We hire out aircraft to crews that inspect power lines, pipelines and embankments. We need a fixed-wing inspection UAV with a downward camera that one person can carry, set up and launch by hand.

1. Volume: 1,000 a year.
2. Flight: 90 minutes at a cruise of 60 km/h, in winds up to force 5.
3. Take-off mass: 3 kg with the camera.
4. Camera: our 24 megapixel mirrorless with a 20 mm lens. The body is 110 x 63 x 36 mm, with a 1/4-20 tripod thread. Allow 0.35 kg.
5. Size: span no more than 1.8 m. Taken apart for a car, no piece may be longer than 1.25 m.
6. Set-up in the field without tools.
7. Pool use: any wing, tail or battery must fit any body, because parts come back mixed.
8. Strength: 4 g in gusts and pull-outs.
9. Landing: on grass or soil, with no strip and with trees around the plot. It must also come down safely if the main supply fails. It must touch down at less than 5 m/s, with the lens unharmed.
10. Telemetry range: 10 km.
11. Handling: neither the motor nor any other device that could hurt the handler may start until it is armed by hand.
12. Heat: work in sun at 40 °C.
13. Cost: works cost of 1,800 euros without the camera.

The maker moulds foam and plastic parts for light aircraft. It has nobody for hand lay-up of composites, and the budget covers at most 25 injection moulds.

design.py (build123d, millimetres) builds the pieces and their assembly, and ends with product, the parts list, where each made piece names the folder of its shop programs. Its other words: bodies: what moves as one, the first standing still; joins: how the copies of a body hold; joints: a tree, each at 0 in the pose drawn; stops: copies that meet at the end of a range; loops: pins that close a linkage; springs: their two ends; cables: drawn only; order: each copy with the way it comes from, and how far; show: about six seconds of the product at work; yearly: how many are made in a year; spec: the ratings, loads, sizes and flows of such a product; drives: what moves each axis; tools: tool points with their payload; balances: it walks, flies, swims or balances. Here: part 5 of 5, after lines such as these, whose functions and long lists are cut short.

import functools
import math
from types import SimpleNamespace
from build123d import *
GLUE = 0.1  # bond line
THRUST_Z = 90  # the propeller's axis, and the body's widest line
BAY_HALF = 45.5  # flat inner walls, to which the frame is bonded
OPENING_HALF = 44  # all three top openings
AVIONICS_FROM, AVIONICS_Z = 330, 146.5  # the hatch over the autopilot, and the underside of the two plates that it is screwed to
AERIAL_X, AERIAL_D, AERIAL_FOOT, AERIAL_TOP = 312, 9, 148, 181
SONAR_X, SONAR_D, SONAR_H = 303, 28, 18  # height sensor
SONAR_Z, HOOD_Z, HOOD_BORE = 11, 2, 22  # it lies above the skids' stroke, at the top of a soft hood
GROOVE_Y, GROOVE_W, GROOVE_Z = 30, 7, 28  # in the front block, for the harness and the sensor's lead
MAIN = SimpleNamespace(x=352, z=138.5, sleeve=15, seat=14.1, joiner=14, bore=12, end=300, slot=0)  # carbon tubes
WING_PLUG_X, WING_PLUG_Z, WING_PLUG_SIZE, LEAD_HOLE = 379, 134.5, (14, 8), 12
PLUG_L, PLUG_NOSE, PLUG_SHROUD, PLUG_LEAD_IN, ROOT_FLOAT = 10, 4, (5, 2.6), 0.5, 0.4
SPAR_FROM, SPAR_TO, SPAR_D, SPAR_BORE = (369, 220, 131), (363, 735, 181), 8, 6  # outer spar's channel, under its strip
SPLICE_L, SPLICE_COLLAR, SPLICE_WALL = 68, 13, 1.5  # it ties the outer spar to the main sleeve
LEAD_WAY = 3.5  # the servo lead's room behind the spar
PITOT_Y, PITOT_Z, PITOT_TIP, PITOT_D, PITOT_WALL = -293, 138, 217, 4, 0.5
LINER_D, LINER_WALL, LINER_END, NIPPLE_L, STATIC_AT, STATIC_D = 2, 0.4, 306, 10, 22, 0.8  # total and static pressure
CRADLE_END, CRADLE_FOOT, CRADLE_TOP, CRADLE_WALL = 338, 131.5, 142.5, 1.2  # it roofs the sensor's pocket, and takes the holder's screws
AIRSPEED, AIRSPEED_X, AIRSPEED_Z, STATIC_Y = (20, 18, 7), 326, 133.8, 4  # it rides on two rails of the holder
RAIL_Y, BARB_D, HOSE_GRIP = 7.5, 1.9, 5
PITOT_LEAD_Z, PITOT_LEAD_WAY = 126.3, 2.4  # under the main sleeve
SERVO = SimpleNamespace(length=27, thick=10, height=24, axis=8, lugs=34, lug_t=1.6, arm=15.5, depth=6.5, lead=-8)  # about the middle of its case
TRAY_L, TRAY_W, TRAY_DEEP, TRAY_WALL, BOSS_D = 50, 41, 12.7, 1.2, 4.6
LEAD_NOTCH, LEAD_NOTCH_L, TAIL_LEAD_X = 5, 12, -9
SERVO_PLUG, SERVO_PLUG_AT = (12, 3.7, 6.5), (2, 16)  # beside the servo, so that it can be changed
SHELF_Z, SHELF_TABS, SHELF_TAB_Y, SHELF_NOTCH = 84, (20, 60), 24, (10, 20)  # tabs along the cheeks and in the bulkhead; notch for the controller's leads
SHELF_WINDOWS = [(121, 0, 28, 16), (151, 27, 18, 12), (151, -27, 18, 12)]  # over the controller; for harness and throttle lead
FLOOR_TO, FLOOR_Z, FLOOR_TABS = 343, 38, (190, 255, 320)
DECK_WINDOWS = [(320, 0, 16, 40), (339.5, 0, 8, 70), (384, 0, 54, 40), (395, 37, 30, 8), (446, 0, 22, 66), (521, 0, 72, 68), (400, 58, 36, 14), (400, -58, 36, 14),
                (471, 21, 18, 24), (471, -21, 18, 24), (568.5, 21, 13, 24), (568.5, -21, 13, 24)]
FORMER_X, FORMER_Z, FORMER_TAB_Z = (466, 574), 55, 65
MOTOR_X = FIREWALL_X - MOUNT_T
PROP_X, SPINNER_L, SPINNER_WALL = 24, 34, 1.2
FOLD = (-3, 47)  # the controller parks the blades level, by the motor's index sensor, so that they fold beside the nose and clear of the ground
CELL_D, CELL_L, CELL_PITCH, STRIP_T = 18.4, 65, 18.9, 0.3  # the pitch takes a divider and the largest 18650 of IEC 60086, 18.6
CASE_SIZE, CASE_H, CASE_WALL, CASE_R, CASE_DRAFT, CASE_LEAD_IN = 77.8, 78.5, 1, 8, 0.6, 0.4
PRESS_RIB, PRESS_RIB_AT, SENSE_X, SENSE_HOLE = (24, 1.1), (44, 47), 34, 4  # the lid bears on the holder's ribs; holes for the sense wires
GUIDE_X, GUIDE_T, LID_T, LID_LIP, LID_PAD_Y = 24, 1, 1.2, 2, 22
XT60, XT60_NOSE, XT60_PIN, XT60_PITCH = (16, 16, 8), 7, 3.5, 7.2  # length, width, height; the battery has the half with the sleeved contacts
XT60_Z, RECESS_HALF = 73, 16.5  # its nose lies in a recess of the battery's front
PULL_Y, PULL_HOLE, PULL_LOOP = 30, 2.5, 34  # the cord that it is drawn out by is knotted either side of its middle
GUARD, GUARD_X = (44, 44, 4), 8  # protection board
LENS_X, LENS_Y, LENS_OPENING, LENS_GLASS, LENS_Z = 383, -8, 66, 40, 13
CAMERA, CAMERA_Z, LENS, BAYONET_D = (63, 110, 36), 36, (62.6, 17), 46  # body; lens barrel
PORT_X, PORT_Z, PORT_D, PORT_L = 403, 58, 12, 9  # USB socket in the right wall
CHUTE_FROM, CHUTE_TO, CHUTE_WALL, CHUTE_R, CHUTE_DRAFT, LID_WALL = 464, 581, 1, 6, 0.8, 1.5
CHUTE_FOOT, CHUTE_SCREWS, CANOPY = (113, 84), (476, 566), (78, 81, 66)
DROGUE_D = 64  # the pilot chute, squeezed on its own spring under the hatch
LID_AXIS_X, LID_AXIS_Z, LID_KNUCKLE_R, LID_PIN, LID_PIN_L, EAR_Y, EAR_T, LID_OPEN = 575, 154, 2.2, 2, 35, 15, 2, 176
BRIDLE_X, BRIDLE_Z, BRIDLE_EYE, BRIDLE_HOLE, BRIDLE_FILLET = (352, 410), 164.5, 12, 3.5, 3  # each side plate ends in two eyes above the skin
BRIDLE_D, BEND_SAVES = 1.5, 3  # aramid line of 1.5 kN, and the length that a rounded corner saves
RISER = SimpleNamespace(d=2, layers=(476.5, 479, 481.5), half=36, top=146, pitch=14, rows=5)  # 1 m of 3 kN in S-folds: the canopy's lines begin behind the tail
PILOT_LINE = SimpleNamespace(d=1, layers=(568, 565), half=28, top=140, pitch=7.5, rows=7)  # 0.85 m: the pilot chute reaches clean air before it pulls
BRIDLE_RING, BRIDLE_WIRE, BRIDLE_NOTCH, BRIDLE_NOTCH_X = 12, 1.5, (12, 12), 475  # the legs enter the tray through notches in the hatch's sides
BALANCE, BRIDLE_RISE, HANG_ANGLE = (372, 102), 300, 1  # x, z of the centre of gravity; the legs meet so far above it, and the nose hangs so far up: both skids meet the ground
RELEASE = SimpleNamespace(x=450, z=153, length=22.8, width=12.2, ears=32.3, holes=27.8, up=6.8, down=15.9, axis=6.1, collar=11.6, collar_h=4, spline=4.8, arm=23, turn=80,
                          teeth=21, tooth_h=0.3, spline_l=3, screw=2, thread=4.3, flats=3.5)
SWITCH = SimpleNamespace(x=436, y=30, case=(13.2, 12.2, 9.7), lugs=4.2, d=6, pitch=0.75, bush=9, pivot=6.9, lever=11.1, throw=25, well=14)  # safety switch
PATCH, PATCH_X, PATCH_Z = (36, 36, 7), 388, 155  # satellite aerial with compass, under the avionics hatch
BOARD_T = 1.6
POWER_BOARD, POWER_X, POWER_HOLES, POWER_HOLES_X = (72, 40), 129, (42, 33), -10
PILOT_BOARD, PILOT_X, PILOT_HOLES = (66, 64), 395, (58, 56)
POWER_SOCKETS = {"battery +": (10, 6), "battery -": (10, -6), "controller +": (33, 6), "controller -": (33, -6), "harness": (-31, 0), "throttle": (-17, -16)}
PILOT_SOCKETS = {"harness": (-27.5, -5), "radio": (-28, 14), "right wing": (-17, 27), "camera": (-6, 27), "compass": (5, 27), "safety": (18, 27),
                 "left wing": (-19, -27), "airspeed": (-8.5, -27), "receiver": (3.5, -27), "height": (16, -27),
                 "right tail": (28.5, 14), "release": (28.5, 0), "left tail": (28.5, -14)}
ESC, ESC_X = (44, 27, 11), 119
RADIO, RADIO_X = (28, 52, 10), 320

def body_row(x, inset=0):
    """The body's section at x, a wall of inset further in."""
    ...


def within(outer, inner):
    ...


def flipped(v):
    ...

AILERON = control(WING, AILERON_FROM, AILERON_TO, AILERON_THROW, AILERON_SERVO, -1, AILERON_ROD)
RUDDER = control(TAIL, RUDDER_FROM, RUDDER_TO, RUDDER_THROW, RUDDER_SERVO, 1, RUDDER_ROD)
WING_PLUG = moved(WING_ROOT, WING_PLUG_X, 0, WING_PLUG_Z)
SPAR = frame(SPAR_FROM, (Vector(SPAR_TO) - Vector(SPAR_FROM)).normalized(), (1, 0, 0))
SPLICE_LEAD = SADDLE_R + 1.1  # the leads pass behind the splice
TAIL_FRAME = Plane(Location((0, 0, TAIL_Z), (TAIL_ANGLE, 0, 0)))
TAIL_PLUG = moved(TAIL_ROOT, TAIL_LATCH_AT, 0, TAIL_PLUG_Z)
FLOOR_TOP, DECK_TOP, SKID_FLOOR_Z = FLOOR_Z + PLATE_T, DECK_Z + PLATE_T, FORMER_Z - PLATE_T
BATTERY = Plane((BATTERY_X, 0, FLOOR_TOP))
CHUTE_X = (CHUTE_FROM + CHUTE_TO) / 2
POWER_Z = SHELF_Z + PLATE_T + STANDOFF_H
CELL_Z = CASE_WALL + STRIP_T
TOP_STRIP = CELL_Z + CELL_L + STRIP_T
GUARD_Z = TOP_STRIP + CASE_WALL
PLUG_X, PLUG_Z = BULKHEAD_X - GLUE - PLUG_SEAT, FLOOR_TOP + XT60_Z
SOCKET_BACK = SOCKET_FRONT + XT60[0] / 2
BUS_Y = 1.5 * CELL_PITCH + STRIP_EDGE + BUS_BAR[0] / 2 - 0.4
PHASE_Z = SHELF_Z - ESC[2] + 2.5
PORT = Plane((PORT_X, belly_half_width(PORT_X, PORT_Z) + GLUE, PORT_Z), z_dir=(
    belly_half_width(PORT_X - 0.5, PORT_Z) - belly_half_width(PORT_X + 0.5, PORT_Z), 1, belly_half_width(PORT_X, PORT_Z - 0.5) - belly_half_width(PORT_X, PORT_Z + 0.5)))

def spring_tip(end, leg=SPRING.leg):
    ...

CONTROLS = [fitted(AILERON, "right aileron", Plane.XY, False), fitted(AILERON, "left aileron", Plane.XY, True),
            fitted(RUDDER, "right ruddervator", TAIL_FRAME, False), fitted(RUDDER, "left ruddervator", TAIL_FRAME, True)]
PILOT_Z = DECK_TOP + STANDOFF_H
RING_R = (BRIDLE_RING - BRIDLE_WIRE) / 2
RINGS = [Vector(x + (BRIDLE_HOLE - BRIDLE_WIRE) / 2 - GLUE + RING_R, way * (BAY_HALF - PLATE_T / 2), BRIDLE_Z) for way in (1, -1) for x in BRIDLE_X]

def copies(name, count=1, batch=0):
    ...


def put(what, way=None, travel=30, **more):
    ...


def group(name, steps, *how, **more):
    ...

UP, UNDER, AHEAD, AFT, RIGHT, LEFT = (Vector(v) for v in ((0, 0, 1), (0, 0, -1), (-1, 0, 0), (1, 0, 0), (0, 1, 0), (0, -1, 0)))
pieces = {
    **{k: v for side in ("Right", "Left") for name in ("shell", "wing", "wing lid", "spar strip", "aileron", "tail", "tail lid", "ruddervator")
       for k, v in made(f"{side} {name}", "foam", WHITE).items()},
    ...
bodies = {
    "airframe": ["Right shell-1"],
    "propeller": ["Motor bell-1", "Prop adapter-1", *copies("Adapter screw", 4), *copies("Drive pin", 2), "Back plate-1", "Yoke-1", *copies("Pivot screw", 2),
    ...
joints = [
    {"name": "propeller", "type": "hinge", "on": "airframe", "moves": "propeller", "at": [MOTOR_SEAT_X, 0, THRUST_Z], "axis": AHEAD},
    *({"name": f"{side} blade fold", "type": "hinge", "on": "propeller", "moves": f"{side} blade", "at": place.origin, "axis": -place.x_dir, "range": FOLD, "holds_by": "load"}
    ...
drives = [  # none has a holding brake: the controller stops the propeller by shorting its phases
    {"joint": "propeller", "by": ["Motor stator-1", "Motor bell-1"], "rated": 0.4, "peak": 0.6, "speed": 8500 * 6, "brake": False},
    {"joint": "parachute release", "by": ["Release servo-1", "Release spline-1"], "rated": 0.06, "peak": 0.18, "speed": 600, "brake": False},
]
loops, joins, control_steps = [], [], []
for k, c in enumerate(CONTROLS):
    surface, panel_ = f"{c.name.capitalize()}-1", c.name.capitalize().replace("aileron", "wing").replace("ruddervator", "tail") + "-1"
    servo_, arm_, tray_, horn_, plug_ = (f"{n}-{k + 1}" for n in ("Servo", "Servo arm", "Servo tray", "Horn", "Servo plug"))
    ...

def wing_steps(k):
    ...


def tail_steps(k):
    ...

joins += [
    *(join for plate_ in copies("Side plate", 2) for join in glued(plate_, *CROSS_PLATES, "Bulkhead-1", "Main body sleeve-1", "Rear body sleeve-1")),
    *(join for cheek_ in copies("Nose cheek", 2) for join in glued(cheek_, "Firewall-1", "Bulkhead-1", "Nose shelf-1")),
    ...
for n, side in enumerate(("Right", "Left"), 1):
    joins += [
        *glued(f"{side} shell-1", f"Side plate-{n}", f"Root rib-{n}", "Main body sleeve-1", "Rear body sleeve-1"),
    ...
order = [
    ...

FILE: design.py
    *group("battery hatch", [put("Battery hatch-1"), put(copies("Magnet", 4, 1), UNDER, 10)], UP, 40),
    put(["Main joiner-1", "Rear joiner-1"], RIGHT, 420), *wing_steps(0), *wing_steps(1), *tail_steps(0), *tail_steps(1),
]


LEAD_DEPTH, PLUG_FRONT = TRAY_DEEP - TRAY_WALL - SERVO_PLUG[2] / 2, SERVO_PLUG_AT[0] - SERVO_PLUG[0] / 2


def lead(d, finish, *way):
    """A cable through the given corners, each rounded to a little over three diameters."""
    way = [Vector(p) for p in way]
    legs = [b - a for a, b in zip(way, way[1:])]
    through = [(way[0], legs[0])]
    for k, (corner, into, on) in enumerate(zip(way[1:], legs, legs[1:])):
        room = min(into.length * (0.45 if k else 0.9), on.length * (0.45 if k < len(legs) - 2 else 0.9))
        back = min(max(3.3 * d * math.tan(math.radians(into.get_angle(on)) / 2), 1), room)
        through += [(corner - into.normalized() * back, into), (corner + on.normalized() * back, on)]
    through.append((way[-1], legs[-1]))
    return {"d": d, "finish": finish + " rubber", "through": [["airframe", point, heading.normalized()] for point, heading in through]}

def bundle(colours, d, *way):
    """Single cores side by side, round the line through the given corners."""
    way = [Vector(p) for p in way]
    legs = [(b - a).normalized() for a, b in zip(way, way[1:])]
    spread, out, cores = d / 2 / math.sin(math.pi / len(colours)), Vector(1, 1, 1), [[] for _ in colours]
    for corner, into, on in zip(way, legs[:1] + legs, legs + legs[-1:]):
        heading = (into + on).normalized()
        out = (out - heading * out.dot(heading)).normalized()
        for k, core in enumerate(cores):
            core.append(corner + out.rotate(Axis((0, 0, 0), heading), 360 * k / len(cores)) * spread)
    return [lead(d, colour, *core) for colour, core in zip(colours, cores)]


def servo_lead(*way):
    return bundle(("brown", "red", "orange"), 0.9, *way)


def signal_lead(*way, d=0.8):
    return bundle(("black", "red", "yellow", "green"), d, *way)


def from_power(name, up=0):
    x, y = POWER_SOCKETS[name]
    return POWER_X + x, y, POWER_Z + BOARD_T + up


def from_pilot(name, rise):
    """The top of one of the autopilot's sockets, and the corner above it."""
    x, y = PILOT_SOCKETS[name]
    return [(PILOT_X + x, y, PILOT_Z + BOARD_T + up) for up in (5, rise)]


def in_battery(*points):
    return [BATTERY.from_local_coords(p) for p in points]


def on_back(x, y, above=1.3):
    _, wide, _, high, n, _ = body_row(x)
    return x, y, THRUST_Z + (high - THRUST_Z) * (1 - (abs(y) / wide) ** n) ** (1 / n) + above


def bridle_leg(ring):
    """From its ring along the back, through the hatch's notch, and in two folds to the riser's loop. Drawn out, it reaches the point over the centre of gravity."""
    way, front = math.copysign(1, ring.Y), ring.X < BRIDLE_X[1]
    start, x, beside = ring + Vector(RING_R, 0, 0), BRIDLE_NOTCH_X - (1.5 if front else 4), way * (BAY_HALF + (6 if front else 3))
    link = Vector(BALANCE[0], 0, BALANCE[1]) + Vector(0, 0, BRIDLE_RISE).rotate(Axis.Y, -HANG_ANGLE)
    inside = way * (OPENING_HALF - BRIDLE_NOTCH[1] / 2 + 1.5)
    laid = [start, *(on_back(at, beside) for at in (start.X + 22, (start.X + x) / 2 + 8, x)), on_back(x, inside, 2)]
    folds = lambda z: [(x, inside * k / 3, level) for k, level in ((3, z), (2, z), (2, RISER.top), (1, RISER.top), (1, z), (0.1, z))]
    whole = lambda z: [*laid, *folds(z), RISER_LOOP]
    length = lambda points: sum((Vector(b) - Vector(a)).length for a, b in zip(points, points[1:]))
    trial = RISER.top - 20
    spare = (link - start).length + 8 * BEND_SAVES - length(whole(trial))
    return lead(BRIDLE_D, "white", *whole(trial - spare / 4))


def hank(line):
    """The corners of a line that lies in S-folds across the tray: down one layer, and up the next."""
    rows = [(x, line.top - k * line.pitch) for n, x in enumerate(line.layers) for k in list(range(line.rows))[::(-1) ** n][bool(n):]]
    return [(x, (-1) ** n * way * line.half, z) for n, (x, z) in enumerate(rows) for way in (1, -1)]


def servo_tail(side):
    """A servo's own lead, from its case to the plug beside it."""
    x, y = SERVO_PLUG_AT
    way = [(SERVO.length / 2 - 1.5, side * SERVO.height / 2), (SERVO.length / 2 - 1.5, side * y), (x + SERVO_PLUG[0] / 2, side * y)]
    return [(*p, LEAD_DEPTH) for p in way]


def wing_leads(k):
    c, way = CONTROLS[k], (1, -1)[k]
    on = lambda plane, *p: flipped(plane.from_local_coords(p)) if k else plane.from_local_coords(p)
    channel = (SPAR_D + LEAD_WAY + GLUE) / 2
    to_servo = (AILERON.bay.from_local_coords((0, SERVO.lead, 0)) - SPAR.origin).dot(SPAR.y_dir)
    in_channel = lambda z: [on(WING_PLUG, 0, PLUG_L, z), on(WING_PLUG, 0, 50, z), on(SPAR, SPLICE_LEAD, -20, 1 + z), on(SPAR, SPLICE_LEAD, 20, 1 + z)]
    to_root = lambda name, x: lead(2, "black", *from_pilot(name, 20), (WING_PLUG_X + x, way * 27, WING_PLUG_Z), on(WING_PLUG, x, -PLUG_L, 0))
    leads = [
        to_root(f"{('right', 'left')[k]} wing", -1.5),
        *servo_lead(*in_channel(1.2), on(SPAR, SPLICE_LEAD, SPLICE_L, 1), on(SPAR, channel, SPLICE_L + 6, 1), on(SPAR, channel, to_servo - 15, 0), on(AILERON.bay, -30, SERVO.lead, 11.5),
                    *(on(AILERON.bay, x, y, LEAD_DEPTH) for x, y in ((-23, SERVO.lead), (-15.3, SERVO.lead), (-15.3, -SERVO_PLUG_AT[1]), (PLUG_FRONT, -SERVO_PLUG_AT[1])))),
        *servo_lead(*(on(AILERON.bay, *p) for p in servo_tail(-1)))]
    if k:  # the airspeed lead has a loop under the sensor, so that the probe comes out of the wing
        loop = [(AIRSPEED_X + x, PITOT_Y + y, AIRSPEED_Z - drop) for x, y, drop in ((2, -4, 4.5), (-12, -4, 3.3), (-12, 4, 3.3), (7, 4, 3.3), (7, 4, 0))]
        leads += [to_root("airspeed", 1.5), *signal_lead(*in_channel(-0.6), on(SPAR, SPLICE_LEAD, 52, -2), (374, PITOT_Y + 6, PITOT_LEAD_Z + 1.5), (366, PITOT_Y, PITOT_LEAD_Z),
                                                         (CRADLE_END - 2, PITOT_Y, PITOT_LEAD_Z), *loop, d=0.6)]
    return leads


def tail_leads(k):
    way = (1, -1)[k]
    on = lambda plane, *p: flipped(within(TAIL_FRAME, plane).from_local_coords(p)) if k else within(TAIL_FRAME, plane).from_local_coords(p)
    return [
        lead(2, "black", *from_pilot(f"{('right', 'left')[k]} tail", 17), (446, way * 12, 104), (446, way * 14, FORMER_TAB_Z), (600, way * 14, FORMER_TAB_Z),
             (860, way * 10, 72), (950, way * 9, 84), on(TAIL_PLUG, 0, -PLUG_L - 9, 0), on(TAIL_PLUG, 0, -PLUG_L, 0)),
        *servo_lead(on(TAIL_PLUG, 0, PLUG_L, 0), on(TAIL_PLUG, 0, 25, 0),
                    *(on(RUDDER.bay, x, y, LEAD_DEPTH) for x, y in ((TAIL_LEAD_X, TRAY_W / 2 + 5), (TAIL_LEAD_X, SERVO_PLUG_AT[1]), (PLUG_FRONT, SERVO_PLUG_AT[1])))),
        *servo_lead(*(on(RUDDER.bay, *p) for p in servo_tail(1)))]


# Rails, all:
#   14.4 V, 45 A peak: cells > bus bars > protection board with its fuse > XT60 > shunts and breaker on the power board > 60 A motor controller > the motor's three phases.
#   On the power board a 7 A fuse feeds the converters of servos and camera, and a 2 A fuse of its own that of the logic.
#   6 V, 3 A, twice: power board > two contacts of the harness each > autopilot > aileron servos (wing leads); and > ruddervator servos (tail leads).
#                    Each servo has its pulse line.
#   5 V, 3 A: power board > harness > radio (serial), satellite receiver (serial, time pulse, the camera's exposure as its event), compass (I2C),
#             airspeed sensor (I2C, left wing lead), height sensor (pulse), and through a diode the safe rail.
#   4.7 V safe rail, held up by a 1 F capacitor on the autopilot: its 3.3 V regulator and, behind a resettable fuse and the safety switch, the release servo.
#             When the 5 V fail while it is armed and flying, the autopilot opens the parachute from this store, which lasts about a second at 0.8 A.
#   8 V, 3 A: power board > harness > camera, with its trigger and exposure lines, on the autopilot's only five-pin GH socket. Its pictures are read out at the USB socket.
#   The harness brings back the throttle pulse and the enable line, and takes the battery's voltage and current to the autopilot.
#   The safety switch closes to arm. One pole passes the autopilot's order to the enable line, which closes the breaker and frees the controller;
#   the other feeds the release servo and the lamp in the lever. At "safe", or with a plug out or a lead broken, motor and release have no supply; the controls still work.
#   The controller brakes the motor, and parks the blades level by the motor's index sensor (its lead lies over the phases).
GUARD_TOP, RECEIVER_TOP, POWER_LEAD = GUARD_Z + GUARD[2], FLOOR_TOP + BOARD_T, 3.6  # silicone wire of 2.5 mm2
OVER_GUARD, POLE_Y, WINDOW_X, INDEX_Z = GUARD_TOP + POWER_LEAD / 2 + 0.2, XT60_PITCH / 2, DECK_WINDOWS[1][0], PHASE_Z + 3.8
PACK_FRONT, PACK_TOP, RISER_LOOP = CHUTE_X - CANOPY[0] / 2, DECK_TOP + CHUTE_WALL + CANOPY[2], (RISER.layers[0], 0, RISER.top + 6)
(SHELF_WAY_X, SHELF_WAY_Y), IN_GROOVE = SHELF_WINDOWS[1][:2], (GROOVE_Z + FLOOR_Z) / 2
SIX_CORES = ("black", "red", "yellow", "green", "white", "blue")
cables = [
    lead(POWER_LEAD, "red", *in_battery((-4, BUS_Y, GUARD_Z + 1.5), (-4, 25, OVER_GUARD), (-4, POLE_Y, OVER_GUARD), (SOCKET_BACK, POLE_Y, OVER_GUARD))),
    lead(POWER_LEAD, "black", *in_battery((5, -BUS_Y, GUARD_Z + 1.5), (5, -25, OVER_GUARD), (5, -12, OVER_GUARD - 0.4))),
    lead(POWER_LEAD, "black", *in_battery((-8, -POLE_Y, OVER_GUARD - 0.4), (SOCKET_BACK, -POLE_Y, XT60_Z))),
    # the protection board senses each group of cells
    *(lead(1.2, "blue", *in_battery((SENSE_X - 1, k * CELL_PITCH, foot), (SENSE_X + 0.5, k * CELL_PITCH, GUARD_Z + 3.4), (GUARD_X + GUARD[0] / 2, 0.9 * k * CELL_PITCH, GUARD_Z + 3.4)))
      for k, foot in ((-1, CELL_Z), (0, TOP_STRIP), (1, CELL_Z))),
    lead(1.2, "red", *in_battery((6, BUS_Y, GUARD_Z), (6, 28, GUARD_Z + 2), (6, GUARD[1] / 2, GUARD_Z + 2))),
    # the battery's pull cord, knotted under the lid over the pack's middle; its loop lies flat behind the latch
    lead(1.5, "yellow", *in_battery(*((x, way * PULL_Y, CASE_H + z) for way in (1, -1) for x, z in ((0, -1), (0, LID_T + 3), (PULL_LOOP, LID_T + 1.5))[::way]))),
    *(lead(POWER_LEAD, colour, (PLUG_X, way * POLE_Y, PLUG_Z), from_power(f"battery {pole}", PLUG_Z - POWER_Z - BOARD_T), from_power(f"battery {pole}"))
      for colour, pole, way in (("red", "+", 1), ("black", "-", -1))),
    *(lead(POWER_LEAD, colour, from_power(f"controller {pole}", -BOARD_T), from_power(f"controller {pole}", -17), (ESC_X + ESC[0] / 2, y, SHELF_Z - ESC[2] / 2))
      for colour, pole, y in (("red", "+", 6), ("black", "-", -6))),
    *(lead(4, colour, (ESC_X - ESC[0] / 2, way * 4.2, PHASE_Z), (MOTOR_X, way * 4.2, PHASE_Z)) for colour, way in (("red", -1), ("yellow", 0), ("black", 1))),
    lead(1.4, "white", (ESC_X - ESC[0] / 2, 0, INDEX_Z), (MOTOR_X, 0, INDEX_Z)),
    *servo_lead(from_power("throttle", 5), from_power("throttle", 13), (SHELF_WAY_X, -SHELF_WAY_Y, 108), (SHELF_WAY_X, -SHELF_WAY_Y, 77), (126, -ESC[1] / 2, 77)),
    lead(5, "black", from_power("harness", 5), from_power("harness", 27), (SHELF_WAY_X - 2, SHELF_WAY_Y, 122), (SHELF_WAY_X - 2, SHELF_WAY_Y, 66), (144, 14, 31.5),
         (190, 14, 31.5), (232, GROOVE_Y, IN_GROOVE), (324, GROOVE_Y, IN_GROOVE), (WINDOW_X, 26, 72), (WINDOW_X, 26, 114), *from_pilot("harness", 27)[::-1]),
    *wing_leads(0), *wing_leads(1), *tail_leads(0), *tail_leads(1),
    *servo_lead(*from_pilot("release", 25), (438, -26, 120), (438, -26, 140), (RELEASE.x, -26, 140), (RELEASE.x, RELEASE.axis - RELEASE.length, 140)),
    *bundle(SIX_CORES, 0.8, *from_pilot("safety", 22), (SWITCH.x, SWITCH.y, 115), (SWITCH.x, SWITCH.y, AVIONICS_Z - SWITCH.case[2] - SWITCH.lugs)),
    # the aerial's two leads have loops, so that the avionics hatch lifts far enough to unplug them
    *signal_lead(*from_pilot("compass", 22), (418, 8, 118), (418, 5, 140), (PATCH_X + 5, 5, 140), (PATCH_X + 5, 5, PATCH_Z)),
    lead(1.8, "brown", (PATCH_X - 5, -5, PATCH_Z), (PATCH_X - 5, -5, 140), (415, -10, 140), (415, -16, 123), (WINDOW_X, -16, 123), (WINDOW_X, -16, 70),
         (334, -12, 62), (334, -12, RECEIVER_TOP)),
    *bundle(SIX_CORES, 0.8, *from_pilot("receiver", 14), (388, -20, 101), (WINDOW_X, -24, 101), (WINDOW_X, -24, 68),
            (324, -16, 62), (324, -16, RECEIVER_TOP)),
    *signal_lead(*from_pilot("height", 19), (402, -35, 106), (WINDOW_X, -32, 106), (WINDOW_X, -32, 66), (326, -GROOVE_Y, 55), (326, -GROOVE_Y, IN_GROOVE + 1),
                 (SONAR_X, -GROOVE_Y, IN_GROOVE + 1), (SONAR_X, 0, IN_GROOVE + 1), (SONAR_X, 0, SONAR_Z + SONAR_H)),
    *signal_lead(*from_pilot("radio", 13), (326, 13, 100), (326, 13, DECK_TOP + RADIO[2])),
    lead(1.8, "brown", (AERIAL_X, 0, DECK_TOP + RADIO[2]), (AERIAL_X, 0, AERIAL_FOOT)),
    # the camera's lead has a loop, so that the module drops far enough to be unplugged
    lead(2, "black", *from_pilot("camera", 33), (426, 38, 122), (426, 37, 100), (395, 37, 100), (395, 37, CAMERA_Z + CAMERA[2])),
    lead(1, "black", PORT.from_local_coords((0, 0, -PORT_L)), (PORT_X, CAMERA[1] / 2, PORT_Z + 3)),
    # silicone hoses of 1.5 bore, stretched over the brass tubes and the sensor's barbs
    *(lead(3, "white", (LINER_END - HOSE_GRIP, PITOT_Y + y, PITOT_Z), (AIRSPEED_X - AIRSPEED[0] / 2 - 0.5, PITOT_Y + y, PITOT_Z)) for y in (0, STATIC_Y)),
    # The bridle's four legs lie taped on the back, and peel off. They pull on the side plates' eyes clear of the foam, and hang the aircraft belly down.
    *(bridle_leg(ring) for ring in RINGS),
    # The riser joins them to the canopy's lines, which lie at the bottom of the pack.
    lead(RISER.d, "yellow", RISER_LOOP, *hank(RISER)[1:-1], (PACK_FRONT + 0.5, 0, hank(RISER)[-1][2] + 1)),
    # The pilot chute's spring throws it clear once the hatch is free, and this line, tied to nothing else, drags the canopy out by its crown.
    lead(PILOT_LINE.d, "white", (CHUTE_X + DROGUE_D / 2, 0, PACK_TOP + 3), (PILOT_LINE.layers[0], 0, PACK_TOP + 3), (PILOT_LINE.layers[0], PILOT_LINE.half, PACK_TOP + 3),
         *hank(PILOT_LINE), (PILOT_LINE.layers[1], -PILOT_LINE.half, PACK_TOP + 3), (CHUTE_X + 22, -PILOT_LINE.half + 2, PACK_TOP)),
]


def throws(aileron, elevator, rudder):
    """Servo angles for stick positions from -1 to 1."""
    wanted = (aileron, -aileron, elevator + rudder, elevator - rudder)
    return {f"{c.name} servo": round(abs(part) * c.swing[part > 0] * 0.95) for c, part in zip(CONTROLS, wanted)}


product = {
    "name": "Fixed-wing survey drone", "yearly": 1000, "balances": True,
    "pieces": pieces, "bodies": bodies, "joins": joins, "joints": joints, "loops": loops, "drives": drives, "cables": cables, "order": order,
    "stops": [{"joint": "parachute hatch", "at": LID_OPEN, "between": ["Parachute hatch-1", "Right shell-1"]},  # it falls back onto the foam
              *({"joint": f"{side} blade fold", "at": end, "between": [f"Blade-{n}", stop]}
                for n, side in enumerate(("right", "left"), 1) for end, stop in zip(FOLD, ("Yoke-1", "Cowl-1")))],
    "springs": [{"copy": "Hatch spring-1", "from": ["airframe", spring_tip(0)], "to": ["parachute hatch", spring_tip(1)]}],
    "tools": [{"on": "Lens-1", "at": [LENS_X, LENS_Y, LENS_Z], "payload_kg": 0.35}],
    "show": [
        {"move": {"safety switch": SWITCH.throw}, "seconds": 0.3},
        {"move": {"propeller": 720, **throws(1, 0, 0)}, "seconds": 1, "steady": True},
        {"move": {"propeller": 1440, **throws(-1, 0, 1)}, "seconds": 1, "steady": True},
        {"move": {"propeller": 2160, **throws(0, -1, 0)}, "seconds": 1, "steady": True},
        {"move": {"propeller": 2520, **throws(0, 1, 0)}, "seconds": 0.8},
        {"move": {"right blade fold": 45, "left blade fold": 45, "parachute release": RELEASE.turn, **throws(0, 0, 0)}, "seconds": 1},
        {"move": {"parachute hatch": 140}, "seconds": 1.2}],
    "spec": {"size": [1100, 1600, None], "grams": 3000, "volts": 14.4, "watts": 105, "run_hours": 1.5,  # in cruise; launch and climb take up to 600 W
             "loads": [{"on": "Main joiner-1", "newtons": 135, "way": UP, "at": [MAIN.x, 0, MAIN.z]},  # both wings' lift at 4 g; their moments cancel in the joiner
                       {"on": "Wing spar-1", "newtons": 35, "way": UP, "at": SPAR.from_local_coords((0, 300, 0))},  # the outer panel's share of it
                       {"on": "Yoke-1", "newtons": 20, "way": AHEAD, "at": [PROP_X, 0, THRUST_Z]}]},  # static thrust
}
